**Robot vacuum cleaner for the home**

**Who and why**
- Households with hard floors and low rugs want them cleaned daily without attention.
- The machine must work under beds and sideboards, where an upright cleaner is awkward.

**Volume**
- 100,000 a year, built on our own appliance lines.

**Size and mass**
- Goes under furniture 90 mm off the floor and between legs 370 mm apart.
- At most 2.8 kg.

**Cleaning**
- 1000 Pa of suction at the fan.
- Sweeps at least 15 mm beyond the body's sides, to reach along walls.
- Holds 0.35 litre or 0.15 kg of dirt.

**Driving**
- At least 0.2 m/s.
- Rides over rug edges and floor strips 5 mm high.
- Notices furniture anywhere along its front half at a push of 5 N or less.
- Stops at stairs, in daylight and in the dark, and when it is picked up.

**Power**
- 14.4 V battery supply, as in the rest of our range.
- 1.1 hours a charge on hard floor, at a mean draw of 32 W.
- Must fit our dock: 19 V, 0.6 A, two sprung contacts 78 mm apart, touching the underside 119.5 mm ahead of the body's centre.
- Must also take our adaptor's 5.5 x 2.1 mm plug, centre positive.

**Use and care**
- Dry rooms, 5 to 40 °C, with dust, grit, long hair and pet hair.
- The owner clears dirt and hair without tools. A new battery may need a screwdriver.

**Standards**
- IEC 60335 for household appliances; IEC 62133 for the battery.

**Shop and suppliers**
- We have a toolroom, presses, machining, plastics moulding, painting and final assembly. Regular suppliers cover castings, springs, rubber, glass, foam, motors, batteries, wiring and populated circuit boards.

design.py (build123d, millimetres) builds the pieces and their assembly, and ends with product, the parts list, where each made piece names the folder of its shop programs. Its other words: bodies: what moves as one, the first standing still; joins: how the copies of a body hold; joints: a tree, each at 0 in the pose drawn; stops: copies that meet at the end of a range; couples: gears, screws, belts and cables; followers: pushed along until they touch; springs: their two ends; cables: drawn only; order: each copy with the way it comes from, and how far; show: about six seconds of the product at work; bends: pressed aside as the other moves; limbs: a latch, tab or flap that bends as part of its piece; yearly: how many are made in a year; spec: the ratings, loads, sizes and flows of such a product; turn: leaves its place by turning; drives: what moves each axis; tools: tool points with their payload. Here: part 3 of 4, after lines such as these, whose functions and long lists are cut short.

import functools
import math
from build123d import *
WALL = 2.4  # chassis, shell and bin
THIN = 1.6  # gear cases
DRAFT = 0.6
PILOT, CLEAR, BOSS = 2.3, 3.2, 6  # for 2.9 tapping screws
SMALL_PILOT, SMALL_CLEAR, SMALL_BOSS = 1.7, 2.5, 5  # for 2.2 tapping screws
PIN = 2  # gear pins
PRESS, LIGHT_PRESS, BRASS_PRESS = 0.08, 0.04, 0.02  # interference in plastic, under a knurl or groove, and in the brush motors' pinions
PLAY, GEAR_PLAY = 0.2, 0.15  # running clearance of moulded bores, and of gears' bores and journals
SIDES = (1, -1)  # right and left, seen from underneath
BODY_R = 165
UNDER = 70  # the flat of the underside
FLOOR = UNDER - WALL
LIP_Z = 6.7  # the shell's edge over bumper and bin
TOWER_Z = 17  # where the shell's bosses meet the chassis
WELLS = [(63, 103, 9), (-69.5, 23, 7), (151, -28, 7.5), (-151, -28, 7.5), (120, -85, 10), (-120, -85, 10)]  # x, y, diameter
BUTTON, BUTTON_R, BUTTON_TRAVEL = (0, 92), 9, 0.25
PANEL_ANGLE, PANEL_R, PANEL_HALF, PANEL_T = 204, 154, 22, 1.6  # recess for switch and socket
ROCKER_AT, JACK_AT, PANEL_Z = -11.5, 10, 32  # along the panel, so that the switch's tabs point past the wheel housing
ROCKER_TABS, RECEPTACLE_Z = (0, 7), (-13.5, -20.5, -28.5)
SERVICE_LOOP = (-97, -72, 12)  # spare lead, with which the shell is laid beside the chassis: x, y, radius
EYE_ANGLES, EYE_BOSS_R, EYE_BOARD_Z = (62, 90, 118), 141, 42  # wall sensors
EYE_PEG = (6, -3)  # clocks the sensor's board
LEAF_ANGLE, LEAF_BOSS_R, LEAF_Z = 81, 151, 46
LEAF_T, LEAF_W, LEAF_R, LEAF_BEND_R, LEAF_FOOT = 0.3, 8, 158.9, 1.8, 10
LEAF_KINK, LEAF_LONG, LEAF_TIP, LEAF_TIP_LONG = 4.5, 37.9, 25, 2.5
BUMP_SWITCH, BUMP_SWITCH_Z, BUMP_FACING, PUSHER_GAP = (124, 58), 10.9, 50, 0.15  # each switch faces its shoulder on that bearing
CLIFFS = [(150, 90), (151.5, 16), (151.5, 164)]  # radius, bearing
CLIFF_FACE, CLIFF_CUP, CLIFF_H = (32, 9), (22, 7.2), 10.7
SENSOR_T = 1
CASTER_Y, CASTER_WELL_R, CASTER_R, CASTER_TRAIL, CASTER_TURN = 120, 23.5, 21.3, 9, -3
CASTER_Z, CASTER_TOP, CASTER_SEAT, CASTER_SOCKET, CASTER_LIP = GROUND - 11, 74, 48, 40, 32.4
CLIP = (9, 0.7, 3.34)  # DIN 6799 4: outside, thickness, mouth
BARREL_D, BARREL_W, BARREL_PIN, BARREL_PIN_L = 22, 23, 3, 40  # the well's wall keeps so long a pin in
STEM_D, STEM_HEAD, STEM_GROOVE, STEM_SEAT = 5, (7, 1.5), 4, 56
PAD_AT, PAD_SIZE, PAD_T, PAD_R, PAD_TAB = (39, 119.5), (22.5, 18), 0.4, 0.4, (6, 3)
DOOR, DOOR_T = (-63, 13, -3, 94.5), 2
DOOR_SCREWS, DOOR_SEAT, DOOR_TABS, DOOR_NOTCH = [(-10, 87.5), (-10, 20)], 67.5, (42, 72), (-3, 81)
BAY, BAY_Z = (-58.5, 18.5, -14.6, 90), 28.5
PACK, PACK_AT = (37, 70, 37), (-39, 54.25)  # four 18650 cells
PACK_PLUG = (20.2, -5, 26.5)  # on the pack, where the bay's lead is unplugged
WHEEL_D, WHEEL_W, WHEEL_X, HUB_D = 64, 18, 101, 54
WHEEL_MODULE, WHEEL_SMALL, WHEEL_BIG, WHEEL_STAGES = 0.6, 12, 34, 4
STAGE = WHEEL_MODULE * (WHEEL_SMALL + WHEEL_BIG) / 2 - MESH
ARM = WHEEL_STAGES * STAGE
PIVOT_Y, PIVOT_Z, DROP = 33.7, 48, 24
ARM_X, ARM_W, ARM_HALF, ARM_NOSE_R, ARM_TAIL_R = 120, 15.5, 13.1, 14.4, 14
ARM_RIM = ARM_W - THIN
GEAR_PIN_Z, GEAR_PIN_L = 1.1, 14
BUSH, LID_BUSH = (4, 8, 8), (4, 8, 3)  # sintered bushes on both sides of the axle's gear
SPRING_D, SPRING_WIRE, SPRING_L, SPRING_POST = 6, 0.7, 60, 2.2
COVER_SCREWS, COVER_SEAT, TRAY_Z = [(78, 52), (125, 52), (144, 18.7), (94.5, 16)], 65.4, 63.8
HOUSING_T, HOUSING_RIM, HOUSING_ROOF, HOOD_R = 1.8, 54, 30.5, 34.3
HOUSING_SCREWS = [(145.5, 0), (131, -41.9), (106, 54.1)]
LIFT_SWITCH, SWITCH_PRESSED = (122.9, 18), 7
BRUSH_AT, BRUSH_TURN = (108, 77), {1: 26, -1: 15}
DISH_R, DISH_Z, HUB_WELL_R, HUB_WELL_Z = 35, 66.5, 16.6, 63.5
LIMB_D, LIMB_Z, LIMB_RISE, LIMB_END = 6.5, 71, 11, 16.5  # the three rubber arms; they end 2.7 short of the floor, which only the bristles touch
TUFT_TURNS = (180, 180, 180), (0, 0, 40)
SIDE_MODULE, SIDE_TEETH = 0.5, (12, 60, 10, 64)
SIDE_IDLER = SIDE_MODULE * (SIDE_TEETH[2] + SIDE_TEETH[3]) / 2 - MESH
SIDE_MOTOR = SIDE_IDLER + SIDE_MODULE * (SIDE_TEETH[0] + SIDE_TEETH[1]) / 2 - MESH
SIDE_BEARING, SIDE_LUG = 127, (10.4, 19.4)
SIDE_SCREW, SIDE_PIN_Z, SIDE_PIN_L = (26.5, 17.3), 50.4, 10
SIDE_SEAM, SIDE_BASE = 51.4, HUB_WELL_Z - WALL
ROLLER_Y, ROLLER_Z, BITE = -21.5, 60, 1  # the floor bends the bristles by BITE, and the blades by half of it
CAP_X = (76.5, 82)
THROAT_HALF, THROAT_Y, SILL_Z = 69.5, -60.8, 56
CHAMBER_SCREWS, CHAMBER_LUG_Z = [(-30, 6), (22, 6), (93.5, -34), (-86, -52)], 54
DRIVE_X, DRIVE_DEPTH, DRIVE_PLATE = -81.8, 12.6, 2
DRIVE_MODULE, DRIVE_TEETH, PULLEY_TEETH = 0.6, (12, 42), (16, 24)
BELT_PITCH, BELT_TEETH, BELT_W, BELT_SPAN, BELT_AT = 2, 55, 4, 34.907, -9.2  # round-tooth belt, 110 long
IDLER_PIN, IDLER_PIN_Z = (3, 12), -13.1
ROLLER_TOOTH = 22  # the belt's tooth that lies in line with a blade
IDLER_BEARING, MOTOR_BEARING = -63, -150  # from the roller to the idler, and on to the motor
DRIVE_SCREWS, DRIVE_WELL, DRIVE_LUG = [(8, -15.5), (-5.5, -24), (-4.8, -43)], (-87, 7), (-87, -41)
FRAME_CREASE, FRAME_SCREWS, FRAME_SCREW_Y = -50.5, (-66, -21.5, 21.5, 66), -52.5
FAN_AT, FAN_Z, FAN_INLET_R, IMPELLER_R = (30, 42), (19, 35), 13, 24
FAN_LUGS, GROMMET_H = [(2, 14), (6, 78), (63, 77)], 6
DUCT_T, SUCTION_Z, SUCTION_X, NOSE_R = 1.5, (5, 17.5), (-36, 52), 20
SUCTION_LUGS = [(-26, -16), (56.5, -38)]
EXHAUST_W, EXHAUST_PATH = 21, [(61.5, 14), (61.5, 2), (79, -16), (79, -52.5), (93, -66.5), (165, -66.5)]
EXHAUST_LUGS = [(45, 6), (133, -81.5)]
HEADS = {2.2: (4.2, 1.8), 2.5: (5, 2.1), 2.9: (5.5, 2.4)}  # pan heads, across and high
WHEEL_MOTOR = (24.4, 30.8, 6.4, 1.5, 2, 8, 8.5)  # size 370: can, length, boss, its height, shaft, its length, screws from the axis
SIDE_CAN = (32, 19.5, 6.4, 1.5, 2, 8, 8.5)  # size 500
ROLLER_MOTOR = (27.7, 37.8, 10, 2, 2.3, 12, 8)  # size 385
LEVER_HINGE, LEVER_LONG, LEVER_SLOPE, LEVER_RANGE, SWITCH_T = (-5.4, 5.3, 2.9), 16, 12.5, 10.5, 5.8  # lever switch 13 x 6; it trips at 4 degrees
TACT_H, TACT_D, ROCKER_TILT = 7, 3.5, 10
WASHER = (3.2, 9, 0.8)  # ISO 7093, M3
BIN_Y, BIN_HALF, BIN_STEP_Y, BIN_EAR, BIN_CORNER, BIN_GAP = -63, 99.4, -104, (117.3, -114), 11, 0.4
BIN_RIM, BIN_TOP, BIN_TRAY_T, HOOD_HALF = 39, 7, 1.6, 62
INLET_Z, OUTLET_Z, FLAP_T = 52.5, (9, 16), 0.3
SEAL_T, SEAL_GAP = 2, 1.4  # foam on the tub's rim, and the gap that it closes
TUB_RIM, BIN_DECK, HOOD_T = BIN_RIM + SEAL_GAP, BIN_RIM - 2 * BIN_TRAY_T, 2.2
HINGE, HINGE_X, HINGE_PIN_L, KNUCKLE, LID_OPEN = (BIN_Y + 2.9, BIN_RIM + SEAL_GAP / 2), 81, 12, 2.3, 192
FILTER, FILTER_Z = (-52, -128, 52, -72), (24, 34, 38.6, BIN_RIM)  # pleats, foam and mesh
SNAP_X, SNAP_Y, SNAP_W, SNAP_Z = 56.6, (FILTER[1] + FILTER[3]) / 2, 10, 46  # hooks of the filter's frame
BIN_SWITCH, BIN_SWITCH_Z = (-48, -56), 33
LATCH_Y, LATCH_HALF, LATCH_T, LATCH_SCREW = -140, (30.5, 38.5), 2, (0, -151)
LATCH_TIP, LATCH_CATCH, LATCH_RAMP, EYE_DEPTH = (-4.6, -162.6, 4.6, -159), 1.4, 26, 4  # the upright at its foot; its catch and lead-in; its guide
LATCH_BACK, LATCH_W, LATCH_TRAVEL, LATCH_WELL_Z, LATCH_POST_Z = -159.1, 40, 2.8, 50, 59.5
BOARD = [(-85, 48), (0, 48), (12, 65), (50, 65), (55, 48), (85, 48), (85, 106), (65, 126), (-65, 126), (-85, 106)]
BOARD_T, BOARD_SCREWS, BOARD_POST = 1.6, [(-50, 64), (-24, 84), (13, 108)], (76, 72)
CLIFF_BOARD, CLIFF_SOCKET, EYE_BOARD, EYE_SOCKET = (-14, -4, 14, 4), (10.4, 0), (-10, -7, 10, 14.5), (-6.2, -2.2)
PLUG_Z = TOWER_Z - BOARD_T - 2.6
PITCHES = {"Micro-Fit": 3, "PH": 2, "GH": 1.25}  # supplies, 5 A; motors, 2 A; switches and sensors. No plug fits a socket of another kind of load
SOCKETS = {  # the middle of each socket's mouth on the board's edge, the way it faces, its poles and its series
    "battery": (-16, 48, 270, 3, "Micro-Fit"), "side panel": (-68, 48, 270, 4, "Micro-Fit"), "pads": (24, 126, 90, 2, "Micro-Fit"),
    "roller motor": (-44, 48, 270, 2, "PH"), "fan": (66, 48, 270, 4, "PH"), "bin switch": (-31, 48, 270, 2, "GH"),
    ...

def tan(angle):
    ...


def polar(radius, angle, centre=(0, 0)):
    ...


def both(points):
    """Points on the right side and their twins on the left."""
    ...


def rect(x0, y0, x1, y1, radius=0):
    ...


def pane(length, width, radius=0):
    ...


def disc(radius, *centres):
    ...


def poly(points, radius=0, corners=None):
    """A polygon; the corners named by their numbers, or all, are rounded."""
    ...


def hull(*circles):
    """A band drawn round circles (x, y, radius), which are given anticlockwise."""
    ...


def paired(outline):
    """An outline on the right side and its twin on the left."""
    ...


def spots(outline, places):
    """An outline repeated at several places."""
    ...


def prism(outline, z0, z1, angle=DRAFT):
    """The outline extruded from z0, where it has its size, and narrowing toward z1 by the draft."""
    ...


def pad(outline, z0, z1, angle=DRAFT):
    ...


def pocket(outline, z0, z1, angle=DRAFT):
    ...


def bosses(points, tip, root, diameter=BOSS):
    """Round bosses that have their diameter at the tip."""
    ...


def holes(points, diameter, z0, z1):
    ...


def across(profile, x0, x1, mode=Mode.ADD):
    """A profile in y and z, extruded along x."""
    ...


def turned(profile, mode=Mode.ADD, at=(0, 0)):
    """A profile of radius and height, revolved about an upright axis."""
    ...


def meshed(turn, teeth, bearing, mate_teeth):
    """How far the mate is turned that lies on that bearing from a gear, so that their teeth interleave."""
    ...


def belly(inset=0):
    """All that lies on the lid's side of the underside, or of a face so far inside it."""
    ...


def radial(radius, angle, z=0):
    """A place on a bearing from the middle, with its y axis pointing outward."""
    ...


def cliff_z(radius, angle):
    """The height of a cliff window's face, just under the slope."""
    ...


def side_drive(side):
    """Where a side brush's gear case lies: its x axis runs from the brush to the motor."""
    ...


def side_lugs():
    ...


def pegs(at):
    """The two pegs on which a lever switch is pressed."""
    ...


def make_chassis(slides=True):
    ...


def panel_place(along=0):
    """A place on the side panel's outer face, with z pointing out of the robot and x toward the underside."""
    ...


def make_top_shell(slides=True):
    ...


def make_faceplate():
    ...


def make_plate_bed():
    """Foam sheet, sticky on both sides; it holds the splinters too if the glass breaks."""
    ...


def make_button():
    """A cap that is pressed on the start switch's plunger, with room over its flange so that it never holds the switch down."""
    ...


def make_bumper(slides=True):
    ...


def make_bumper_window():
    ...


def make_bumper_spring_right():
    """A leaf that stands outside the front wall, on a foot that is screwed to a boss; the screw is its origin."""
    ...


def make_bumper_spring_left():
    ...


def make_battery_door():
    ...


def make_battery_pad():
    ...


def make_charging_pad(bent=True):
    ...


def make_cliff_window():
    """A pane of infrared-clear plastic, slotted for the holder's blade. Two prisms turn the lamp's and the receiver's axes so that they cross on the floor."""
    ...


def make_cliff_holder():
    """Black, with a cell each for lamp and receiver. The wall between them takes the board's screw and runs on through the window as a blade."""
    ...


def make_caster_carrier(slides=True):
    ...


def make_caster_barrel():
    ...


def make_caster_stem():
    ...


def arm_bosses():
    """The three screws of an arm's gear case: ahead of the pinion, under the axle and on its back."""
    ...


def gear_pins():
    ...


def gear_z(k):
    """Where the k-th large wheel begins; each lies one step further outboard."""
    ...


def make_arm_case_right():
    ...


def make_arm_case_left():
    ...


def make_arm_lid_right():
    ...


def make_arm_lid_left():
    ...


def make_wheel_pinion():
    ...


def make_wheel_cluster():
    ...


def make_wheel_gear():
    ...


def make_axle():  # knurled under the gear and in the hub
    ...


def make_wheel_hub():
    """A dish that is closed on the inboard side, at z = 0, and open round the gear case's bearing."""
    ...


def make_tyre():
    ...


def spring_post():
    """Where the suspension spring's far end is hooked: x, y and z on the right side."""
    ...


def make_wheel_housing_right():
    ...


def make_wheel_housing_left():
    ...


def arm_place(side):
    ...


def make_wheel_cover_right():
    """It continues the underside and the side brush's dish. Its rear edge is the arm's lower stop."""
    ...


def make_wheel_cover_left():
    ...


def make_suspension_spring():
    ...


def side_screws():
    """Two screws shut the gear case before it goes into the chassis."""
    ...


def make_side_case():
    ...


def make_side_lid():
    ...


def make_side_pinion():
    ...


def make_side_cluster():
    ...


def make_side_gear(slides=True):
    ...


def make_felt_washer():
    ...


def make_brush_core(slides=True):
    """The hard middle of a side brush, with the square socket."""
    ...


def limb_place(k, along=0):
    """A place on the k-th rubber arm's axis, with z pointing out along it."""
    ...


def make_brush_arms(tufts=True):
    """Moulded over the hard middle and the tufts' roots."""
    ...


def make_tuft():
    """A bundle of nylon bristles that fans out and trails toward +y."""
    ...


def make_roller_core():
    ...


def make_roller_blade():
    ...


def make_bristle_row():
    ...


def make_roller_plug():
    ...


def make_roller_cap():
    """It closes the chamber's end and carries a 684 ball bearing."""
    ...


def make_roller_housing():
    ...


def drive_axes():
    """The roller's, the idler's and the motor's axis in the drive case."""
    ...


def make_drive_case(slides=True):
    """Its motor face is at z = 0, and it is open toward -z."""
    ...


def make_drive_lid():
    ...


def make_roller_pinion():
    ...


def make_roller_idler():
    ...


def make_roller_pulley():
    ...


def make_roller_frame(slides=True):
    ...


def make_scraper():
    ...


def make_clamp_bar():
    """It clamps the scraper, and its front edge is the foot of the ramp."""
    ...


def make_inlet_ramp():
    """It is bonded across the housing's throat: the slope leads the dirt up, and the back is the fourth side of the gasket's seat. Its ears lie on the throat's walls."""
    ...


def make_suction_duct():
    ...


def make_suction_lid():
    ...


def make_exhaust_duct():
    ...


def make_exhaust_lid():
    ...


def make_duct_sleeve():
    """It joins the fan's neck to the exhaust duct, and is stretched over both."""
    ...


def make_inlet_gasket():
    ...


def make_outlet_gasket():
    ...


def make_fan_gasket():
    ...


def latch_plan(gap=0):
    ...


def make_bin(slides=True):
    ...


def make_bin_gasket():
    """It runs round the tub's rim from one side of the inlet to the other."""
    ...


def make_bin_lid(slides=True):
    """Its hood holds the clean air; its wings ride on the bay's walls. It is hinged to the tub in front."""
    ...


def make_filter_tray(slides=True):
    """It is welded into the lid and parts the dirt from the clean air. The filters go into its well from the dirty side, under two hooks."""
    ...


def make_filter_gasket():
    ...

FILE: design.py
def make_filter_frame():
    """A grid that keeps the filters in the open lid; it comes off when the tray's two hooks are pinched."""
    (x0, y0, x1, y1), under = FILTER, BIN_RIM + BIN_TRAY_T
    pitch = (x1 - x0 - 4) / 4, (y1 - y0 - 4) / 2
    windows = [(x0 + 2 + (i + 0.5) * pitch[0], y0 + 2 + (j + 0.5) * pitch[1]) for i in range(4) for j in range(2)]
    with BuildPart() as frame:
        pad(rect(x0 - 2, y0 - 2, x1 + 2, y1 + 2, 4) + rect(-SNAP_X - 2.6, SNAP_Y - SNAP_W, SNAP_X + 2.6, SNAP_Y + SNAP_W, 2), BIN_RIM, under, 0)
        pocket(spots(pane(pitch[0] - 2, pitch[1] - 2, 2), windows), BIN_RIM, under, 0)
        pocket(paired(rect(SNAP_X - 2.6, SNAP_Y - SNAP_W / 2 - 0.2, SNAP_X + 0.1, SNAP_Y + SNAP_W / 2 + 0.2)), BIN_RIM, under, 0)
        pad(paired(rect(SNAP_X + 0.1, SNAP_Y - SNAP_W / 2 - 2, SNAP_X + 1.7, SNAP_Y + SNAP_W / 2 + 2)), under, SNAP_Z)  # keepers
    return frame.part


def make_foam_filter():
    with BuildPart() as foam:
        pad(rect(*FILTER, 2), FILTER_Z[2] - 6, FILTER_Z[2], 0)  # it presses the cartridge onto its gasket
    return foam.part


def make_mesh_filter():
    with BuildPart() as mesh:
        pad(rect(*FILTER, 2), FILTER_Z[2], FILTER_Z[3], 0)
    return mesh.part


def make_inlet_flap():
    """It hangs over the inlet and keeps the dirt in; 30 Pa of suction swing it open."""
    with BuildPart() as flap:
        pad(rect(-THROAT_HALF - 2, 0, THROAT_HALF + 2, INLET_Z - BIN_RIM + 2, 1), 0, FLAP_T, 0)
    return flap.part


def make_bin_latch():
    """A plate under the bin's tail, with an upright whose tip stands behind the shell's lip. A thumb on its ledge draws the tip out."""
    ledge, tip = TUB_RIM + 0.6, LIP_Z - LATCH_CATCH
    front = LATCH_TIP[3] - (UNDER - tip) * tan(DRAFT)
    with BuildPart() as latch:
        pad(rect(-LATCH_W / 2, -170, LATCH_W / 2, LATCH_TIP[3]) & disc(BODY_R - 1.1), UNDER, ledge)
        pad(rect(*LATCH_TIP), UNDER, tip)
        across(poly([(front + 1, tip + 2.75 * tan(LATCH_RAMP)), (front - 1.75, tip), (front - 1.75, 0), (front + 1, 0)]), -10, 10, Mode.SUBTRACT)
        add(prism(latch_plan(), UNDER, 50)[0] - belly(LATCH_T))
        bosses([LATCH_SCREW], LATCH_WELL_Z, UNDER, 12.6)
        add(belly(), mode=Mode.INTERSECT)
        pocket(disc(5, LATCH_SCREW), UNDER, LATCH_POST_Z - LATCH_TRAVEL)
        pocket(disc(4, LATCH_SCREW), LATCH_WELL_Z + 1.4, UNDER, -1.5)
        holes([LATCH_SCREW], 6.3, UNDER, LATCH_WELL_Z)
    return latch.part


def make_latch_spring():
    with BuildPart() as spring:
        pad(disc(3.8) - disc(3.3), 0, LATCH_POST_Z - LATCH_WELL_Z - 1.4, 0)
    return spring.part


# Circuit boards. Each has its parts on its +z face.


def make_main_board(pegs=True):
    """It lies turned over about y, so that its parts face the lid."""
    over = lambda points: [(-x, y) for x, y in points]
    with BuildPart() as board:
        pad(poly(over(BOARD), 1.5), 0, BOARD_T, 0)
        holes(over(BOARD_SCREWS), CLEAR, 0, BOARD_T)
        holes(over([WELLS[0][:2]]), BOSS + 1.4, 0, BOARD_T)
        if pegs:  # for the snap-in pegs of the Micro-Fit sockets
            places = ("battery", 0), ("pads", 0), ("side panel", -2.35), ("side panel", 2.35)
            holes(over([polar(-4.6, SOCKETS[name][2], (SOCKETS[name][0] + x, SOCKETS[name][1])) for name, x in places]), 3, 0, BOARD_T)
    return board.part


def make_cliff_board():
    with BuildPart() as board:
        pad(rect(*CLIFF_BOARD, 1.5), 0, SENSOR_T, 0)
        holes([(0, 0)], SMALL_CLEAR, 0, SENSOR_T)
    return board.part


def make_eye_board():
    with BuildPart() as board:
        pad(rect(*EYE_BOARD, 1.5), 0, SENSOR_T, 0)
        holes([EYE_PEG], 2.1, 0, SENSOR_T)
        holes([(0, 0)], SMALL_CLEAR, 0, SENSOR_T)
    return board.part


# Bought parts


def make_screw(d, length):
    """A pan head screw with a cross recess; the tapping sizes have a point."""
    (head, high), point = HEADS[d], (0.3, 0.95) if d == 2.5 else (0.8 * d, 0.1 * d)
    with BuildPart() as screw:
        turned(poly([(0, -length), (point[1], -length), (d / 2, point[0] - length), (d / 2, 0), (head / 2, 0), (head / 2, high), (0, high)], 0.5 * high, (5,)))
        for turn in (0, 90):
            pocket(Rot(0, 0, turn) * pane(0.52 * head, 0.15 * head), high, 0.4 * high, 8)
    return screw.part


def make_pin(d, length):
    with BuildPart() as pin:
        pad(disc(d / 2), 0, length, 0)
        chamfer(pin.edges().filter_by(GeomType.CIRCLE), d / 10)
    return pin.part


def make_ring(bore, outside, width):
    """A bush, a washer or a ring of a ball bearing."""
    with BuildPart() as ring:
        pad(disc(outside / 2) - disc(bore / 2), 0, width, 0)
    return ring.part


def make_clip():
    """It keeps the stem in the caster's carrier, and is the carrier's thrust washer."""
    outside, thickness, mouth = CLIP
    with BuildPart() as clip:
        pad(disc(outside / 2) - disc(STEM_GROOVE / 2) - rect(0, -mouth / 2, outside, mouth / 2), 0, thickness, 0)
    return clip.part


def make_motor(size):
    """A brushed motor in a drawn can, with its face at z = 0."""
    can, long, boss, boss_high, shaft, _, screws = size
    with BuildPart() as motor:
        turned(poly([(0, 0), (can / 2, 0), (can / 2, 3 - long), (can / 2 - 0.5, 3 - long), (can / 2 - 0.5, -long), (0, -long)], 0.9, (1,)))
        pad(disc(boss / 2), boss_high, -long - 1.5, 0)
        pad(spots(pane(2.4, 0.4), [(0, way * can / 3) for way in SIDES]), -long, -long - 3.5, 0)  # terminals
        holes([(0, 0)], shaft + 0.04, boss_high, -long - 2)
        holes([(0, way * screws) for way in SIDES], 2.5, 0, -4)
    return motor.part


def make_motor_shaft(size):
    _, long, _, _, shaft, out, _ = size
    with BuildPart() as rotor:
        pad(disc(shaft / 2), -long - 1.5, out, 0)
        chamfer(rotor.faces().sort_by(Axis.Z)[-1].edges(), 0.2)
    return rotor.part


def make_wheel_motor():
    """On its tail sits the encoder's board, with two Hall sensors and a six-pole socket."""
    tail = -WHEEL_MOTOR[1] - 1.5
    with BuildPart() as motor:
        add(make_motor(WHEEL_MOTOR))
        pad(disc(12) - disc(1.5), tail, tail - 1, 0)
        pad(rect(-7, 5.8, 7, 9.7) + spots(pane(3, 1.5), [Rot(0, 0, a) * Location((0, 6.5)) for a in (135, 225)]), tail - 1, tail - 5, 0)
    return motor.part


def make_wheel_motor_shaft():
    tail = -WHEEL_MOTOR[1] - 1.5
    with BuildPart() as rotor:
        add(make_motor_shaft(WHEEL_MOTOR))
        pad(disc(1), tail, tail - 5, 0)
        pad(disc(5.2), tail - 2, tail - 4.5, 0)  # the encoder's magnet
    return rotor.part


def volute(inset=0):
    """The blower's scroll, which widens clockwise to its neck."""
    (x, y), neck = FAN_AT, EXHAUST_PATH[0]
    outer, inner, end = neck[0] + EXHAUST_W / 2 - inset, neck[0] - EXHAUST_W / 2 + inset, neck[1] + 0.2 - inset
    with BuildSketch() as scroll:
        with BuildLine():
            spiral = Spline(*[polar(outer - x - angle / 22, angle, FAN_AT) for angle in range(0, 316, 45)])
            Polyline(spiral @ 1, (inner, (spiral @ 1).Y), (inner, end), (outer, end), spiral @ 0)
        make_face()
    return scroll.sketch


def make_blower():
    top, bottom = FAN_Z
    with BuildPart() as blower:
        pad(volute(), top, bottom, 0)
        for at in FAN_LUGS:
            pad(hull((*at, 5.2), (*FAN_AT, 9)), bottom - 2, bottom, 0)
        pad(disc(15, FAN_AT), bottom, bottom + 17, 0)  # the brushless motor with its driver
        pocket(volute(DUCT_T), top + DUCT_T, bottom - DUCT_T, 0)
        holes([FAN_AT], 2 * FAN_INLET_R, top, top + DUCT_T)
        holes([FAN_AT], 3.04, top, bottom + 14)
        holes(FAN_LUGS, 6, top, bottom)
    return blower.part


def make_impeller():
    top, bottom = FAN_Z[0] + 2.2, FAN_Z[1] - 2.2
    with BuildPart() as impeller:
        pad(disc(IMPELLER_R), bottom - 1, bottom, 0)
        pad(disc(IMPELLER_R) - disc(FAN_INLET_R), top, top + 1, 0)
        with PolarLocations(17.4, 9):
            pad(Rot(0, 0, 50) * pane(16, 0.9), top + 1, bottom - 1, 0)
        pad(disc(4), bottom - 5, bottom - 1, -20)
        pad(disc(1.5), bottom, FAN_Z[1] + 13.8, 0)
    return impeller.part


def make_grommet():
    with BuildPart() as grommet:
        turned(poly([(2, 0), (4.5, 0), (4.5, 2), (3, 2), (3, 4), (4.5, 4), (4.5, GROMMET_H), (2, GROMMET_H)]))
    return grommet.part


def make_battery():
    """Four 18650 cells and their protection board in a shrink sleeve."""
    with BuildPart() as pack:
        extrude(Plane.XZ * rect(-PACK[0] / 2, 0, PACK[0] / 2, PACK[2], 9), PACK[1] / 2, both=True)
        fillet(pack.faces().filter_by(Axis.Y).edges(), 1)
        pad(spots(pane(6.4, 14), [PACK_PLUG[:2]]), PACK_PLUG[2] - 5, PACK_PLUG[2] + 5, 0)
        pad(rect(-6, PACK[1] / 2 - 6.5, 6, PACK[1] / 2 - 1.5), PACK[2], PACK[2] + 1.2, 0)  # its pull tab, folded
    return pack.part


def make_pleated_filter():
    x0, y0, x1, y1 = FILTER
    folds = [(x0 + 1 + (x1 - x0 - 2) * k / 40, FILTER_Z[0] + 0.2 if k % 2 else FILTER_Z[1] - 1.4) for k in range(41)]
    with BuildPart() as cartridge:
        pad(rect(*FILTER, 2) - rect(x0 + 1.5, y0 + 1.5, x1 - 1.5, y1 - 1.5), FILTER_Z[0], FILTER_Z[1], 0)
        extrude(Plane.XZ.offset(-y1 + 1) * poly(folds + [(x, z + 1.2) for x, z in folds[::-1]]), y1 - y0 - 2)
    return cartridge.part


def belt_point(along, out=0):
    """A point so far along the belt's pitch line and outside it; the idler is the origin, the roller lies on x."""
    small, large = (teeth * BELT_PITCH / math.tau for teeth in PULLEY_TEETH)
    lean = math.asin((large - small) / BELT_SPAN)
    run, wrap, normal = BELT_SPAN * math.cos(lean), large * (math.pi + 2 * lean), 90 + math.degrees(lean)
    if along < run:
        return polar(along, normal - 90, polar(small + out, normal))
    if along < run + wrap:
        return polar(large + out, normal - math.degrees((along - run) / large), (BELT_SPAN, 0))
    if along < 2 * run + wrap:
        return polar(along - run - wrap, -normal - 90, polar(large + out, -normal, (BELT_SPAN, 0)))
    return polar(small + out, -normal - math.degrees((along - 2 * run - wrap) / small))


def make_belt():
    flank = [(0.216, -0.96), (0.481, -0.725), (0.68, -0.254)]  # half a round tooth of 2 mm pitch
    teeth = [belt_point((k + 0.5) * BELT_PITCH + u, h) for k in range(BELT_TEETH) for u, h in [(-u, h) for u, h in flank[::-1]] + flank]
    back = hull(*[(x, 0, count * BELT_PITCH / math.tau + 0.376) for x, count in zip((0, BELT_SPAN), PULLEY_TEETH)])
    with BuildPart() as belt:
        extrude(back - poly(teeth), BELT_W / 2, both=True)
    return belt.part


def make_switch_case():
    with BuildPart() as case:
        pad(rect(-6.4, -1.5, 6.4, 5, 0.4), 0, SWITCH_T, 0)
        pad(spots(rect(-0.25, -5, 0.25, -1.5), [(x, 0) for x in (-5.08, 0, 5.08)]), 2.3, 3.5, 0)  # terminals
        holes(pegs((0, 0)), 2, 0, SWITCH_T)
        pocket(rect(-2.75, 2.2, -0.25, 5), 2.05, 3.75, 0)  # the plunger's guide
        holes([LEVER_HINGE[:2]], 1.3, 1.2, 4.6)
    return case.part


def make_switch_lever():
    """About its hinge, with the blade on x and the plunger under it."""
    with BuildPart() as lever:
        pad(disc(0.6) + rect(0, -0.15, LEVER_LONG, 0.15), -1.6, 1.6, 0)
        pad(rect(3.2, -2.1, 4.6, 0), -0.7, 0.7, 0)
    return lever.part


def make_rocker_housing():
    with BuildPart() as housing:
        pad(pane(21, 15, 1), 0, 2, 0)
        chamfer(housing.faces().sort_by(Axis.Z)[-1].edges(), 0.5)
        pad(pane(18.9, 12.7), 0, -12.5, 0)
        extrude(Plane.XZ * paired(poly([(9.4, -0.8), (10.15, -2.9), (9.4, -8.1)])), 2.9, both=True)  # snap wedges
        pocket(pane(16.9, 11.3), 2, -4.6, 0)
        extrude(Plane.XZ * disc(0.65, (0, 1)), 6.1, both=True, mode=Mode.SUBTRACT)
        pad(spots(pane(0.8, 4.8), [(x, 0) for x in ROCKER_TABS]), -12.5, -20, 0)  # tabs
    return housing.part


def make_receptacle():
    """A push-on terminal for a tab of 4.8 x 0.8, with its crimp."""
    mouth, end, crimp = RECEPTACLE_Z
    with BuildPart() as receptacle:
        pad(pane(2.2, 5.8, 0.8) - pane(0.8 - LIGHT_PRESS, 4.8), mouth, end, 0)
        pad(pane(2.2, 5.8, 0.8), end, end - 1, 0)
        pad(disc(1.1), end - 1, crimp, 0)
    return receptacle.part


def make_rocker():
    rise = 1.3 + 8.3 * tan(ROCKER_TILT)
    with BuildPart() as rocker:
        extrude(Plane.XZ * (disc(8.3) & poly([(0, 1.3), (8.3, rise), (8.3, -2), (-8.3, -2), (-8.3, rise)])), 5.5, both=True)
        extrude(Plane.XZ * disc(0.6), 6.05, both=True)
    return rocker.part


def make_jack():
    with BuildPart() as jack:
        turned(poly([(0, -13), (3.25, -13), (3.25, -8), (4, -8), (4, 0), (5, 0), (5, 2), (2.8, 2), (2.8, -7), (1, -7), (1, 0.5), (0, 0.5)]))
    return jack.part


def make_jack_nut():
    with BuildPart() as nut:
        pad(poly([polar(13 / math.sqrt(3), 60 * k) for k in range(6)]) - disc(4), 0, 4, 0)
    return nut.part


def make_tact_switch():
    with BuildPart() as body:
        pad(pane(6, 6), 0, 3.5, 0)
        pad(spots(pane(9, 0.7), [(0, way * 2.25) for way in SIDES]), 0, 0.3, 0)
        holes([(0, 0)], 3.7, 3.5, 2.7 - BUTTON_TRAVEL)
    return body.part


def make_tact_plunger():
    with BuildPart() as plunger:
        pad(disc(TACT_D / 2), 2.7, TACT_H, 0)
    return plunger.part


# Places

UP, DOWN = Rot(0, 0, 0), Rot(180, 0, 0)  # a screw with its head toward the underside, or toward the lid
ROLLER_AXIS = Location(Plane((0, ROLLER_Y, ROLLER_Z), x_dir=(0, 1, 0), z_dir=(1, 0, 0)))
DRIVE = ROLLER_AXIS * Pos(0, 0, DRIVE_X)
CASTER = Location((0, CASTER_Y, 0), CASTER_TURN)
BARREL = CASTER * Pos(0, -CASTER_TRAIL, CASTER_Z) * Rot(0, 90, 0)
ROCKER = panel_place() * Pos(0, ROCKER_AT)
JACK = panel_place() * Pos(0, JACK_AT)
TACT = Pos(*BUTTON, TOWER_Z - BOARD_T) * DOWN
LEAVES = [radial(LEAF_BOSS_R, a, LEAF_Z) for a in (LEAF_ANGLE, 180 - LEAF_ANGLE)]
CLIFF_PLACES = [radial(radius, angle, cliff_z(radius, angle)) for radius, angle in CLIFFS]
EYE_PLACES = [radial(EYE_BOSS_R, a, EYE_BOARD_Z) * Rot(0, 180, 0) for a in EYE_ANGLES]

def at(points, z, way=UP, frame=UP):
    return [frame * Pos(x, y, z) * way for x, y in points]


def on_arms(points, z, way=UP):
    """Places on the right arm, then their twins on the left."""
    return [place for side in SIDES for place in at([(x, side * y) for x, y in points], z, way, arm_place(side))]


def wheel_train(side):
    """The places of an arm's pinion, its three clusters and the axle's gear, with their teeth in mesh."""
    turns = [0]
    for _ in range(WHEEL_STAGES):
        turns.append(meshed(turns[-1], WHEEL_SMALL, 0, WHEEL_BIG))
    return [arm_place(side) * Location((k * STAGE, 0, gear_z(max(k - 1, 0))), turn) for k, turn in enumerate(turns)]


def side_train(side):
    """The places of a side brush, its cluster and its motor's pinion."""
    brush = BRUSH_TURN[side] - 90 - side * (SIDE_BEARING - 90)
    cluster = meshed(brush, SIDE_TEETH[3], 0, SIDE_TEETH[2])
    pinion = meshed(cluster, SIDE_TEETH[1], 0, SIDE_TEETH[0])
    spots = (0, 0, 0), (SIDE_IDLER, 0, SIDE_SEAM + 1.2), (SIDE_MOTOR, 0, SIDE_SEAM + 0.6)
    return [side_drive(side) * Location(spot, turn) for spot, turn in zip(spots, (brush, cluster, pinion))]


def roller_train():
    """The places of the roller's pulley, the idler and the motor's pinion, with grooves and teeth in mesh."""
    roller, idler, motor = drive_axes()
    tooth = lambda k, x: IDLER_BEARING + 180 + math.degrees(math.atan2(belt_point((k + 0.5) * BELT_PITCH)[1], belt_point((k + 0.5) * BELT_PITCH)[0] - x))
    turns = tooth(ROLLER_TOOTH, BELT_SPAN), tooth(BELT_TEETH - 3, 0)
    pinion = meshed(turns[1], DRIVE_TEETH[1], MOTOR_BEARING, DRIVE_TEETH[0])
    return DRIVE * Location((*roller, 0), turns[0]), DRIVE * Location((*idler, 0), turns[1]), DRIVE * Location((*motor, -6.6), pinion)


def lever_switches():
    """The lift, bump and bin switches: each one's place, and how far its lever is pressed."""
    pair = lambda spot, z, turn: [Location((*spot, z - SWITCH_T), turn), Location((-spot[0], spot[1], z), -turn) * Rot(0, 180, 0)]
    places = pair(LIFT_SWITCH, HOUSING_ROOF - HOUSING_T, 0) + pair(BUMP_SWITCH, BUMP_SWITCH_Z, BUMP_FACING - 90) + [Location((*BIN_SWITCH, BIN_SWITCH_Z - SWITCH_T), 180)]
    return list(zip(places, (SWITCH_PRESSED, SWITCH_PRESSED, 0, 0, SWITCH_PRESSED)))


WHEEL_TRAINS, SIDE_TRAINS = ([train(side) for side in SIDES] for train in (wheel_train, side_train))
PULLEY, IDLER, PINION = roller_train()
ROLLER = PULLEY * Pos(0, 0, -DRIVE_X)
ROLLER_CAN = DRIVE * Location((*drive_axes()[2], 0), MOTOR_BEARING) * Rot(0, 180, 0)
LEVERS = [place * Location(LEVER_HINGE, LEVER_SLOPE - pressed) for place, pressed in lever_switches()]

if __name__ == "__main__":
    medium, long, small, small_long, metric = (make_screw(*size) for size in ((2.9, 9.5), (2.9, 13), (2.2, 6.5), (2.2, 9.5), (2.5, 5)))
    cluster, tuft = make_wheel_cluster(), make_tuft()
    assembly = Compound(children=[
        Location() * make_chassis(),  # Chassis-1
        Location() * make_top_shell(),  # Top shell-1
        Location() * make_faceplate(),  # Faceplate-1
        Location() * make_plate_bed(),  # Plate bed-1
        *[place * long for place in at([w[:2] for w in WELLS], TOWER_Z + WALL)],  # Shell screw
        Pos(*BUTTON) * make_button(),  # Button-1
        ROCKER * make_rocker_housing(),  # Main switch-1
        ROCKER * Pos(0, 0, 1) * Rot(0, ROCKER_TILT, 0) * make_rocker(),  # Rocker-1
        *[ROCKER * Pos(x, 0) * make_receptacle() for x in ROCKER_TABS],  # Receptacle
        JACK * make_jack(),  # Charging socket-1
        JACK * Pos(0, 0, -PANEL_T - 4) * make_jack_nut(),  # Socket nut-1
        Location() * make_bumper(),  # Bumper-1
        Location() * make_bumper_window(),  # Bumper window-1
        LEAVES[0] * make_bumper_spring_right(),  # Bumper spring right-1
        LEAVES[1] * make_bumper_spring_left(),  # Bumper spring left-1
        *[place * Pos(0, 0, -LEAF_T) * DOWN * small for place in LEAVES],  # Leaf screw
        *[place * make_switch_case() for place, _ in lever_switches()],  # Lever switch
        *[place * make_switch_lever() for place in LEVERS],  # Switch lever
        *[place * make_charging_pad() for place in at(both([PAD_AT]), UNDER)],  # Charging pad
        *[place * make_cliff_window() for place in CLIFF_PLACES],  # Cliff window
        *[place * make_cliff_holder() for place in CLIFF_PLACES],  # Cliff holder
        *[place * Pos(0, 0, -CLIFF_H - SENSOR_T) * make_cliff_board() for place in CLIFF_PLACES],  # Cliff board
        *[place * Pos(0, 0, -CLIFF_H - SENSOR_T) * DOWN * small for place in CLIFF_PLACES],  # Cliff screw
        *[place * make_eye_board() for place in EYE_PLACES],  # Eye board
        *[place * Pos(0, 0, SENSOR_T) * small for place in EYE_PLACES],  # Eye screw
        Location((0, 0, TOWER_Z), (0, 180, 0)) * make_main_board(),  # Main board-1
        *[place * medium for place in at(BOARD_SCREWS, TOWER_Z - BOARD_T, DOWN)],  # Board screw
        TACT * make_tact_switch(),  # Start switch-1
        TACT * make_tact_plunger(),  # Start plunger-1
        Pos(*PACK_AT, BAY_Z) * make_battery(),  # Battery-1
        Location() * make_battery_door(),  # Battery door-1
        Pos(*PACK_AT, UNDER - DOOR_T) * DOWN * make_battery_pad(),  # Battery pad-1
        *[place * medium for place in at(DOOR_SCREWS, DOOR_SEAT)],  # Door screw
        CASTER * make_caster_carrier(),  # Caster carrier-1
        BARREL * make_caster_barrel(),  # Caster barrel-1
        BARREL * Pos(0, 0, -BARREL_PIN_L / 2) * make_pin(BARREL_PIN, BARREL_PIN_L),  # Caster pin-1
        CASTER * Pos(0, 0, STEM_SEAT + PLAY) * make_caster_stem(),  # Caster stem-1
        CASTER * Pos(0, 0, CASTER_SEAT) * make_clip(),  # Caster clip-1
        Location() * make_wheel_housing_right(),  # Wheel housing right-1
        Location() * make_wheel_housing_left(),  # Wheel housing left-1
        *[place * medium for place in at(both(HOUSING_SCREWS), HOUSING_RIM - 2, DOWN)],  # Housing screw
        Location() * make_wheel_cover_right(),  # Wheel cover right-1
        Location() * make_wheel_cover_left(),  # Wheel cover left-1
        *[place * medium for place in at(both(COVER_SCREWS), COVER_SEAT)],  # Cover screw
        arm_place(1) * make_arm_case_right(),  # Arm case right-1
        arm_place(-1) * make_arm_case_left(),  # Arm case left-1
        arm_place(1) * make_arm_lid_right(),  # Arm lid right-1
        arm_place(-1) * make_arm_lid_left(),  # Arm lid left-1
        *[place * small_long for place in on_arms(arm_bosses(), ARM_W)],  # Arm screw
        *[arm_place(side) * Rot(0, 0, 90 - side * 90) * make_wheel_motor() for side in SIDES],  # Wheel motor
        *[arm_place(side) * make_wheel_motor_shaft() for side in SIDES],  # Wheel rotor
        *[place * metric for place in on_arms([(0, way * WHEEL_MOTOR[6]) for way in SIDES], THIN)],  # Wheel motor screw
        *[train[0] * make_wheel_pinion() for train in WHEEL_TRAINS],  # Wheel pinion
        *[place * cluster for train in WHEEL_TRAINS for place in train[1:-1]],  # Wheel cluster
        *[place * make_pin(PIN, GEAR_PIN_L) for place in on_arms(gear_pins(), GEAR_PIN_Z)],  # Gear pin
        *[train[-1] * make_wheel_gear() for train in WHEEL_TRAINS],  # Wheel gear
        *[place * make_ring(*BUSH) for place in on_arms([(ARM, 0)], -BUSH[2])],  # Axle bush
        *[place * make_ring(*LID_BUSH) for place in on_arms([(ARM, 0)], ARM_RIM)],  # Lid bush
        *[place * make_axle() for place in on_arms([(ARM, 0)], 0)],  # Axle
        *[place * make_wheel_hub() for place in on_arms([(ARM, 0)], WHEEL_X - ARM_X)],  # Wheel hub
        *[place * make_tyre() for place in on_arms([(ARM, 0)], WHEEL_X - ARM_X)],  # Tyre
        *[Location((side * spring_post()[0], spring_post()[1] - SPRING_POST, spring_post()[2]), (-90, 0, 0)) * make_suspension_spring() for side in SIDES],  # Suspension spring
        *[side_drive(side) * make_side_case() for side in SIDES],  # Side case
        *[side_drive(side) * make_side_lid() for side in SIDES],  # Side lid
        *[place * small for side in SIDES for place in at(side_screws(), SIDE_SEAM - THIN, DOWN, side_drive(side))],  # Side lid screw
        *[place * medium for place in at(side_lugs(), SIDE_SEAM - THIN, DOWN)],  # Side screw
        *[side_drive(side) * Pos(SIDE_MOTOR, 0, SIDE_SEAM - THIN) * make_motor(SIDE_CAN) for side in SIDES],  # Side motor
        *[side_drive(side) * Pos(SIDE_MOTOR, 0, SIDE_SEAM - THIN) * make_motor_shaft(SIDE_CAN) for side in SIDES],  # Side rotor
        *[side_drive(side) * Pos(SIDE_MOTOR, way * SIDE_CAN[6], SIDE_SEAM) * metric for side in SIDES for way in SIDES],  # Side motor screw
        *[train[2] * make_side_pinion() for train in SIDE_TRAINS],  # Side pinion
        *[train[1] * make_side_cluster() for train in SIDE_TRAINS],  # Side cluster
        *[side_drive(side) * Pos(SIDE_IDLER, 0, SIDE_PIN_Z) * make_pin(PIN, SIDE_PIN_L) for side in SIDES],  # Side pin
        *[train[0] * make_side_gear() for train in SIDE_TRAINS],  # Side gear
        *[place * make_felt_washer() for place in at(both([BRUSH_AT]), HUB_WELL_Z)],  # Felt washer
        *[train[0] * make_brush_core() for train in SIDE_TRAINS],  # Brush core
        *[train[0] * make_brush_arms() for train in SIDE_TRAINS],  # Brush arms
        *[train[0] * limb_place(k, LIMB_END) * Rot(0, 0, turn) * tuft for train, turns in zip(SIDE_TRAINS, TUFT_TURNS) for k, turn in enumerate(turns)],  # Tuft
        Location() * make_roller_housing(),  # Roller housing-1
        Location() * make_inlet_ramp(),  # Inlet ramp-1
        *[place * medium for place in at(CHAMBER_SCREWS + [DRIVE_LUG], CHAMBER_LUG_Z - 2, DOWN)],  # Roller housing screw
        DRIVE * make_drive_case(),  # Drive case-1
        DRIVE * make_drive_lid(),  # Drive lid-1
        *[place * small for place in at(DRIVE_SCREWS, 0.6 - DRIVE_DEPTH, DOWN, DRIVE)],  # Drive lid screw
        Pos(*DRIVE_WELL, CHAMBER_LUG_Z + WALL) * medium,  # Drive well screw-1
        ROLLER_CAN * make_motor(ROLLER_MOTOR),  # Roller motor-1
        ROLLER_CAN * make_motor_shaft(ROLLER_MOTOR),  # Roller rotor-1
        *[ROLLER_CAN * Pos(0, way * ROLLER_MOTOR[6], DRIVE_PLATE) * metric for way in SIDES],  # Roller motor screw
        PINION * make_roller_pinion(),  # Roller pinion-1
        IDLER * make_roller_idler(),  # Roller idler-1
        IDLER * Pos(0, 0, IDLER_PIN_Z) * make_pin(*IDLER_PIN),  # Idler pin-1
        PULLEY * make_roller_pulley(),  # Roller pulley-1
        DRIVE * Location((*drive_axes()[1], BELT_AT), IDLER_BEARING + 180) * make_belt(),  # Belt-1
        DRIVE * Pos(0, 0, -2.2) * make_ring(10, 12.9, 5),  # Drive bearing inner-1
        DRIVE * Pos(0, 0, -2.2) * make_ring(13, 19, 5),  # Drive bearing outer-1
        ROLLER * make_roller_core(),  # Roller core-1
        *[ROLLER * Rot(0, 0, turn) * make_roller_blade() for turn in (0, 180)],  # Roller blade
        *[ROLLER * Rot(0, 0, turn) * make_bristle_row() for turn in (90, 270)],  # Bristle row
        ROLLER * make_roller_plug(),  # Roller plug-1
        ROLLER * Pos(0, 0, CAP_X[0] - 10) * make_pin(4, 14),  # Roller pin-1
        ROLLER_AXIS * Pos(0, 0, CAP_X[0] + 0.2) * make_ring(4, 5.6, 4),  # Cap bearing inner-1
        ROLLER_AXIS * Pos(0, 0, CAP_X[0] + 0.2) * make_ring(5.7, 9, 4),  # Cap bearing outer-1
        ROLLER_AXIS * make_roller_cap(),  # Roller cap-1
        Location() * make_roller_frame(),  # Roller frame-1
        Location() * make_scraper(),  # Scraper-1
        Location() * make_clamp_bar(),  # Clamp bar-1
        *[place * small_long for place in at([(x, FRAME_SCREW_Y) for x in FRAME_SCREWS], UNDER + 1)],  # Scraper screw
        Location() * make_blower(),  # Blower-1
        Pos(*FAN_AT) * make_impeller(),  # Impeller-1
        *[place * make_grommet() for place in at(FAN_LUGS, FAN_Z[1] + 2 - GROMMET_H)],  # Fan grommet
        *[place * make_ring(3, 4, GROMMET_H) for place in at(FAN_LUGS, FAN_Z[1] + 2 - GROMMET_H)],  # Fan spacer
        *[place * make_ring(*WASHER) for place in at(FAN_LUGS, FAN_Z[1] + 2 - GROMMET_H, DOWN)],  # Fan washer
        *[place * long for place in at(FAN_LUGS, FAN_Z[1] + 2 - GROMMET_H - WASHER[2], DOWN)],  # Fan screw
        Location() * make_suction_duct(),  # Suction duct-1
        Location() * make_suction_lid(),  # Suction lid-1
        *[place * medium for place in at(SUCTION_LUGS, SUCTION_Z[1] - DUCT_T, DOWN)],  # Suction screw
        Location() * make_exhaust_duct(),  # Exhaust duct-1
        Location() * make_exhaust_lid(),  # Exhaust lid-1
        *[place * medium for place in at(EXHAUST_LUGS, FAN_Z[1] - DUCT_T, DOWN)],  # Exhaust screw
        Location((*EXHAUST_PATH[0], sum(FAN_Z) / 2), (90, 0, 0)) * make_duct_sleeve(),  # Duct sleeve-1
        Pos(*FAN_AT, SUCTION_Z[1]) * make_fan_gasket(),  # Fan gasket-1
        Location((0, THROAT_Y, (BIN_RIM + INLET_Z) / 2), (90, 0, 0)) * make_inlet_gasket(),  # Inlet gasket-1
        Location((sum(SUCTION_X) / 2, THROAT_Y, sum(OUTLET_Z) / 2), (90, 0, 0)) * make_outlet_gasket(),  # Outlet gasket-1
        Location() * make_bin(),  # Bin-1
        Location() * make_bin_lid(),  # Bin lid-1
        Pos(0, 0, TUB_RIM - SEAL_T) * make_bin_gasket(),  # Bin gasket-1
        *[Location((side * HINGE_X - HINGE_PIN_L / 2, *HINGE), (0, 90, 0)) * make_pin(PIN, HINGE_PIN_L) for side in SIDES],  # Hinge pin
        Location() * make_filter_tray(),  # Filter tray-1
        Location() * make_filter_gasket(),  # Filter gasket-1
        Location() * make_filter_frame(),  # Filter frame-1
        Location() * make_pleated_filter(),  # Pleated filter-1
        Location() * make_foam_filter(),  # Foam filter-1
        Location() * make_mesh_filter(),  # Mesh filter-1
        Location((0, BIN_Y - WALL - 0.7 + FLAP_T, BIN_RIM), (90, 0, 0)) * make_inlet_flap(),  # Inlet flap-1
        Location() * make_bin_latch(),  # Bin latch-1
        Pos(*LATCH_SCREW, LATCH_WELL_Z + 1.4) * make_latch_spring(),  # Latch spring-1
        Pos(*LATCH_SCREW, LATCH_POST_Z) * make_ring(*WASHER),  # Latch washer-1
        Pos(*LATCH_SCREW, LATCH_POST_Z + WASHER[2]) * medium,  # Latch screw-1
    ])


# The product

X, Y, Z = [1, 0, 0], [0, 1, 0], [0, 0, 1]
BELOW, ABOVE = Z, [0, 0, -1]  # from the underside, and from the lid's side
HANDS = list(zip((1, 2), SIDES, ("right", "left")))


def point(place, *local):
    return [round(v, 3) for v in (place * Pos(*local or (0, 0, 0))).position]


def heading(place, *local):
    return [round(v, 5) for v in (place * Pos(*local or (0, 0, 1))).position - place.position]


def copies(name, count, group=1):
    """The names of so many copies in a row; group 2 is the next so many."""
    return [f"{name}-{(group - 1) * count + k + 1}" for k in range(count)]


def made(finish, material, *names, **more):
    return {name: {"folder": name.lower().replace(" ", "_"), "material": material, "finish": finish, **more} for name in names}


def bought(what, *names, **more):
    return {name: {"bought": what, **more} for name in names}


def motor(what, size, grams, can, rotor):
    taps = [{"male": False, "d": 2.5, "pitch": 0.45, "from": [0, way * size[6], 0], "to": [0, way * size[6], -4]} for way in SIDES]
    return bought(what, can, material="steel", finish="zinc steel", grams=grams - 1, threads=taps) | bought(what, rotor, material="steel", finish="steel", grams=1)


def hinge(name, on, place, axis=None, **more):
    return {"name": name, "type": "hinge", "on": on, "moves": name, "at": point(place), "axis": axis or heading(place), **more}


def slide(name, on, at, axis, travel, **more):
    return {"name": name, "type": "slide", "on": on, "moves": name, "at": at, "axis": axis, "range": [0, travel], **more}


def geared(follows, drive, ratio, *between):
    return {"follows": follows, "drive": drive, "ratio": ratio, "between": list(between)}


def put(way, *names, travel=110, **more):
    return {"put": list(names), "from": way, "travel": travel, **more}


def group(name, first, *steps):
    return {"group": name, "steps": [{"put": first}, *steps]}


def wheel_steps(n, side, hand):
    out, inward, tilt = [side, 0, 0], [-side, 0, 0], {"at": [0, PIVOT_Y, PIVOT_Z], "axis": X, "angle": 3}
    return [
        group(f"{hand} housing", [f"Wheel housing {hand}-1"], put(ABOVE, f"Lever switch-{n}", f"Switch lever-{n}")),
        put(ABOVE, f"@{hand} housing"),
        put(ABOVE, *copies("Housing screw", 3, n)),
        group(f"{hand} tyre", [f"Wheel hub-{n}"], {"put": [f"Tyre-{n}"], "in_place": "poured"}),
        group(f"{hand} axle", [f"Axle-{n}"], put(out, f"Wheel gear-{n}")),
        group(f"{hand} arm lid", [f"Arm lid {hand}-1"], put(inward, f"Lid bush-{n}")),
        group(
            f"{hand} module", [f"Arm case {hand}-1"],
            put(inward, f"Axle bush-{n}"),
            put(inward, f"Wheel motor-{n}", f"Wheel rotor-{n}"),
            put(out, *copies("Wheel motor screw", 2, n)),
            put(out, f"Wheel pinion-{n}"),
            put(out, *copies("Gear pin", 3, n)),
            *[put(out, cluster) for cluster in copies("Wheel cluster", 3, n)],
            put(out, f"@{hand} axle"),
            put(out, f"@{hand} arm lid"),
            put(out, *copies("Arm screw", 3, n)),
            put(inward, f"@{hand} tyre"),
        ),
        put(BELOW, f"@{hand} module", turn=tilt),
        put(BELOW, f"Wheel cover {hand}-1"),
        put(BELOW, *copies("Cover screw", 4, n)),
        put(ABOVE, f"Suspension spring-{n}"),
    ]


def side_drive_steps(n, hand):
    return [
        group(
            f"{hand} side drive", [f"Side lid-{n}"],
            put(ABOVE, f"Side motor-{n}", f"Side rotor-{n}"),
            put(BELOW, *copies("Side motor screw", 2, n)),
            *[put(BELOW, f"Side {part}-{n}") for part in ("pinion", "pin", "cluster", "gear", "case")],
            put(ABOVE, *copies("Side lid screw", 2, n)),
        ),
        put(ABOVE, f"@{hand} side drive"),
        put(ABOVE, *copies("Side screw", 2, n)),
    ]


def brush_steps(n, hand):
    return [
        put(BELOW, f"Felt washer-{n}"),
        group(f"{hand} side brush", [f"Brush core-{n}", *copies("Tuft", 3, n)], {"put": [f"Brush arms-{n}"], "in_place": "poured"}),
        put(BELOW, f"@{hand} side brush"),
    ]


def lead(socket, d, way, ends, into, body="frame", side=1, first=0, colours=None):
    """Wires from a socket of the main board, pole by pole to the terminals in "ends", which they reach heading "into"; "first" poles are left out.

    On their way they lie in a bundle, which takes half a twist where the terminals lie the other way round."""
    (x, y, facing, poles, series), count = SOCKETS[socket], len(ends)
    ends = [Vector(*end) for end in ends]
    stops = [Vector(x, y, PLUG_Z), *[Vector(side * u, v, z) for u, v, z in way], sum(ends, Vector()) / count]
    turns = [((b - a).normalized() + (c - b).normalized()).normalized() for a, b, c in zip(stops, stops[1:], stops[2:])]
    ways = [Vector(*polar(1, facing)), *turns, Vector(*into).normalized()]
    bundle = sorted(polar(d / 2 / math.sin(math.pi / count) if count > 1 else 0, 360 * k / count) for k in range(count))
    rows = [Vector(*polar(1, facing + (90 if series == "Micro-Fit" else -90)))]  # from pole 1 to the last
    for to in turns:
        rows.append((rows[-1] - to * rows[-1].dot(to)).normalized())
    twist = 180 / len(rows) if rows[-1].dot(ends[-1] - ends[0]) < 0 else 0
    sections = [[stops[0] + rows[0] * PITCHES[series] * (first + k - (poles - 1) / 2) for k in range(count)]]
    for k, to in enumerate(turns, 1):
        row = rows[k].rotate(Axis((0, 0, 0), to), k * twist)
        sections.append([stops[k] + row * u + to.cross(row) * v for u, v in bundle])
    bodies, rounded = ["frame"] * (len(stops) - 1) + [body], lambda vector: [round(v, 3) for v in vector]
    wires = [[[on, rounded(at), rounded(to)] for on, at, to in zip(bodies, wire, ways)] for wire in zip(*sections, ends)]
    colours = colours or ["red", *("yellow", "white", "green", "blue")[: poles - 2], "black"][first:]
    return [{"d": d, "finish": f"{colour} plastic", "through": wire} for colour, wire in zip(colours, wires)]


def motor_tags(place, size):
    """A motor's marked tag and its plain one. With plus on the marked tag it turns clockwise, seen from the shaft's end."""
    return [point(place, 0, way * size[0] / 3, -size[1] - 3.4) for way in SIDES]


def switch_tags(place, y):
    return [point(place, x, y, 2.9) for x in (-5.08, 0)]


def sensor_plug(place, socket, poles, z):
    """The poles of a sensor board's socket from pole 1 on, 1 mm apart."""
    return [point(place, socket[0], socket[1] + k - (poles - 1) / 2, z) for k in range(poles)]


def side_leads(n, side, hand):
    arm, lift, bump = arm_place(side), lever_switches()[n - 1][0], lever_switches()[n + 1][0]
    inner, outer = motor_tags(side_drive(side) * Pos(SIDE_MOTOR, 0, SIDE_SEAM - THIN), SIDE_CAN)[::side]
    encoder = [point(arm, side * PITCHES["PH"] * (2.5 - k), side * 9.7, -WHEEL_MOTOR[1] - 4.5) for k in range(6)]
    return [
        *lead(f"{hand} wheel", 0.9, [(96, 56, 14), (91, 41, 15), (85, 27, 17.5), (84.7, 24, 27)], encoder, heading(arm, 0, -side, 0), f"{hand} arm", side),
        *lead(f"{hand} lift", 0.9, [(102, 70, 13), (111, 40, 13), (116.5, 18, 13)], switch_tags(lift, -3.5), Z, side=side),
        *lead(f"{hand} brush", 1.1, [(91, 98.5, 18.5)], [inner], [-side, 0, 0.4], side=side, first=1),
        *lead(f"{hand} brush", 1.1, [(93, 105, 15)], [outer], Z, side=side),  # plus goes to the outer tag on both sides, so that the brushes turn against each other
        *lead(f"{hand} cliff", 0.8, [(122, 84, 15), (141, 61, 26)], sensor_plug(CLIFF_PLACES[n], CLIFF_SOCKET, 4, -CLIFF_H - SENSOR_T), Z, side=side),
        *lead(f"{hand} eye", 0.8, [(59.5 + side * 1.5, 132.5, 20), (63.5 + side * 4.5, 126 - side * 2, 31)], sensor_plug(EYE_PLACES[1 - side], EYE_SOCKET, 5, SENSOR_T), Z, side=side),
        *lead(f"{hand} bump", 0.8, [(95, 51, 9), (109, 47, 8)], switch_tags(bump, -5), heading(bump, 0, 1, 0), side=side),
        *lead("pads", 1.4, PAD_WAYS[side], [(side * (PAD_AT[0] - PAD_SIZE[0] / 2 + PAD_TAB[1]), PAD_AT[1], FLOOR - PAD_T)], Z, first=n - 1),
    ]


def panel_way(z):
    """From the board over the wheel housing, and once round the service loop."""
    *centre, radius = SERVICE_LOOP
    return [(-84, 29, z + 2.5), (-104, -8, z), (-105, -42, z + 1), *[(*polar(radius, 60 - 60 * k, centre), z + 2 + 2 * k) for k in range(7)]]


LEFT, RIGHT = [-1, 0, 0], X
BIN_OUT, CATCH_BEND = 220, 4.5
PAD_WAYS = {1: [(26.5, 135, 22), (30, 126, 46)], -1: [(21, 133, 18), (11, 129, 25), (-20, 129, 27), (-30, 126, 46)]}
BATTERY_WAY = [(-17, 39, 14), (-18.2, 32.3, 22), (-17.8, 33, 30), (-17.6, 41, 33.5), (-17.6, 51, 33.5), (-17.6, 56.5, 39), (-17.6, 51, 44.5), (-17.6, 29, 44.5), (-17.6, 23, 50), (-17.6, 29, 55.5)]
SWITCH_NAMES = ["right lift lever", "left lift lever", "right bump lever", "left bump lever", "bin lever"]
SWITCH_WORKERS = ["Arm case right-1", "Arm case left-1", "Bumper-1", "Bumper-1", "Bin lid-1"]
BLACK, RED, GREEN, GREY, WHITE = "#17171d plastic", "#b3221c plastic", "#5d6b4b rubber", "#7d8085 plastic", "#ecebe4 plastic"
BLOWER = "brushless DC motor with blower and driver, 14.4 V 20 W, 16000 rpm, 1000 Pa"
MICROSWITCH, ROCKER_SWITCH = "lever microswitch 12.8 x 6.5 x 5.8, lever 16, 3 A, solder pins", "snap-in rocker switch 21 x 15, 1-pole, 6 A, tabs 4.8"
LEAF_END = polar(LEAF_LONG, -LEAF_KINK, (LEAF_FOOT / 2 + 2, LEAF_R - LEAF_BOSS_R + LEAF_T / 2))

product = {
    "name": "Robot vacuum cleaner",
    "yearly": 100000,
    "pieces": {
        **made(BLACK, "ABS", "Chassis", "Bumper", "Battery door", "Wheel housing right", "Wheel housing left", "Wheel cover right", "Wheel cover left", "Wheel hub"),
        **made(BLACK, "ABS", "Roller housing", "Inlet ramp", "Roller cap", "Clamp bar", "Cliff holder", "Bin", "Bin lid", "Filter tray", "Filter frame"),
        **made(BLACK, "PA6-GF30", "Drive case"),  # it carries the roller's motor, which runs hot on carpet
        **made(BLACK, "PA6", "Side case", "Side lid", "Drive lid"),  # acetal journals run in them
        **made(BLACK, "PC-ABS", "Arm case right", "Arm case left", "Arm lid right", "Arm lid left"),
        **made("#14243a plastic", "ABS", "Top shell"),
        **made("#0c0c10 plastic", "PC", "Button", "Bumper window", "Cliff window", "Bin latch"),
        **made(RED, "ABS", "Roller core", "Roller plug", "Roller frame"),
        **made(GREY, "ABS", "Suction duct", "Suction lid", "Exhaust duct", "Exhaust lid"),
        **made(BLACK, "acetal (POM)", "Caster carrier"),
        **made("#8fa59f plastic", "PA6", "Caster barrel"),
        **made("#5f8f2c plastic", "PP", "Brush core"),
        **made(WHITE, "acetal (POM)", "Wheel cluster", "Wheel gear", "Side cluster", "Side gear", "Roller idler", "Roller pulley"),
        **made(GREEN, "TPE", "Tyre", "Brush arms"),
        **made("black rubber", "rubber NR", "Roller blade", "Scraper", "Inlet flap"),
        **made("black rubber", "rubber EPDM", "Duct sleeve"),
        **made("black foam", "foam", "Plate bed", "Battery pad", "Inlet gasket", "Outlet gasket", "Fan gasket", "Bin gasket", "Filter gasket", "Foam filter"),
        **made("black felt", "felt", "Felt washer"),
        **made("white fabric", "fabric", "Mesh filter"),
        **made("nickel", "brass C260", "Charging pad", set=True),
        **made("stainless steel", "stainless spring steel 301", "Bumper spring right", "Bumper spring left", flexible=True),
        **made("steel", "spring steel", "Suspension spring", "Latch spring"),
        **made("steel", "stainless steel 304", "Axle", "Caster stem"),
        **made("green", "FR4", "Main board", "Cliff board", "Eye board"),
        **bought("toughened glass disc 297 x 2, with a 21 hole", "Faceplate", material="glass", finish="#14243a paint", grams=345),
        **bought("TAPPING 2.9x13", "Shell screw", "Fan screw"),
        **bought("TAPPING 2.9x9.5", "Board screw", "Door screw", "Housing screw", "Cover screw", "Side screw", "Roller housing screw", "Drive well screw", "Suction screw", "Exhaust screw"),
        **bought("TAPPING 2.9x9.5", "Latch screw", finish="blackened steel"),
        **bought("TAPPING 2.2x6.5", "Leaf screw", "Cliff screw", "Eye screw", "Drive lid screw", "Side lid screw"),
        **bought("TAPPING 2.2x9.5", "Arm screw", "Scraper screw"),
        **bought("ISO7045 M2.5x5", "Wheel motor screw", "Side motor screw", "Roller motor screw"),
        **bought("ISO2338 2x14", "Gear pin"),
        **bought("ISO2338 2x10", "Side pin"),
        **bought("half-length grooved pin ISO8745, 2 x 12", "Hinge pin", material="steel", finish="steel", grams=0.3),
        **bought("DIN6799 4", "Caster clip"),
        **bought("ISO2338 3x12", "Idler pin"),
        **bought("ISO2338 3x40", "Caster pin"),
        **bought("half-length grooved pin ISO8745, 4 x 14", "Roller pin", material="steel", finish="steel", grams=1.4),
        **bought("BEARING 6800", "Drive bearing inner", "Drive bearing outer"),
        **bought("BEARING 684", "Cap bearing inner", "Cap bearing outer"),
        **bought("JACK 5.5x2.1", "Charging socket"),
        **bought("ISO4035 M8x1", "Socket nut"),
        **bought("large or penny washer ISO7093 M3, 9 x 0.8, zinc steel", "Latch washer", "Fan washer", material="steel", finish="zinc steel", grams=0.35),
        **bought("sintered bronze bush 4 x 8 x 8", "Axle bush", material="sintered bronze SINT-A50, oil-soaked", finish="bronze", grams=2),
        **bought("sintered bronze bush 4 x 8 x 3", "Lid bush", material="sintered bronze SINT-A50, oil-soaked", finish="bronze", grams=0.75),
        **bought("push-on receptacle 4.8 x 0.8, crimped", "Receptacle", material="brass", finish="tin", grams=0.4),
        **bought("brass motor pinion, module 0.6, 12 teeth, 5 wide, slip fit on a 2 mm shaft", "Wheel pinion", material="brass", finish="brass", grams=1.7),
        **bought("brass motor pinion, module 0.5, 12 teeth, 4 wide, for a 2 mm shaft", "Side pinion", material="brass", finish="brass", grams=0.9),
        **bought("brass motor pinion, module 0.6, 12 teeth, 4.4 wide, for a 2.3 mm shaft", "Roller pinion", material="brass", finish="brass", grams=1.5),
        **bought("timing belt round-tooth 2 mm, 4 wide, endless, 110 long, 55 teeth", "Belt", material="rubber", finish="black rubber", grams=0.6, flexible=True),
        **bought("brass spacer sleeve 3 x 4 x 6", "Fan spacer", material="brass", finish="brass", grams=0.3),
        **bought("rubber damping grommet 9 x 6, bore 4, for a 6 mm hole", "Fan grommet", material="rubber", finish="black rubber", grams=0.35),
        **motor("brushed DC motor 370, 12 V, 0.3 A, 5600 rpm, with Hall encoder", WHEEL_MOTOR, 54, "Wheel motor", "Wheel rotor"),
        **motor("brushed DC motor 500, 12 V, 0.15 A, 5600 rpm", SIDE_CAN, 45, "Side motor", "Side rotor"),
        **motor("brushed DC motor 385, 12 V, 0.8 A, 7500 rpm", ROLLER_MOTOR, 75, "Roller motor", "Roller rotor"),
        **bought(BLOWER, "Blower", material="pbt", finish="black plastic", grams=95),
        **bought(BLOWER, "Impeller", material="pbt", finish=WHITE, grams=12),
        **bought("lithium-ion battery pack 4S1P 18650, 14.4 V 2600 mAh, with protection board, thermistor, pull tab and 3-pole plug", "Battery", material="steel", finish="#2a62b8 plastic", grams=195),
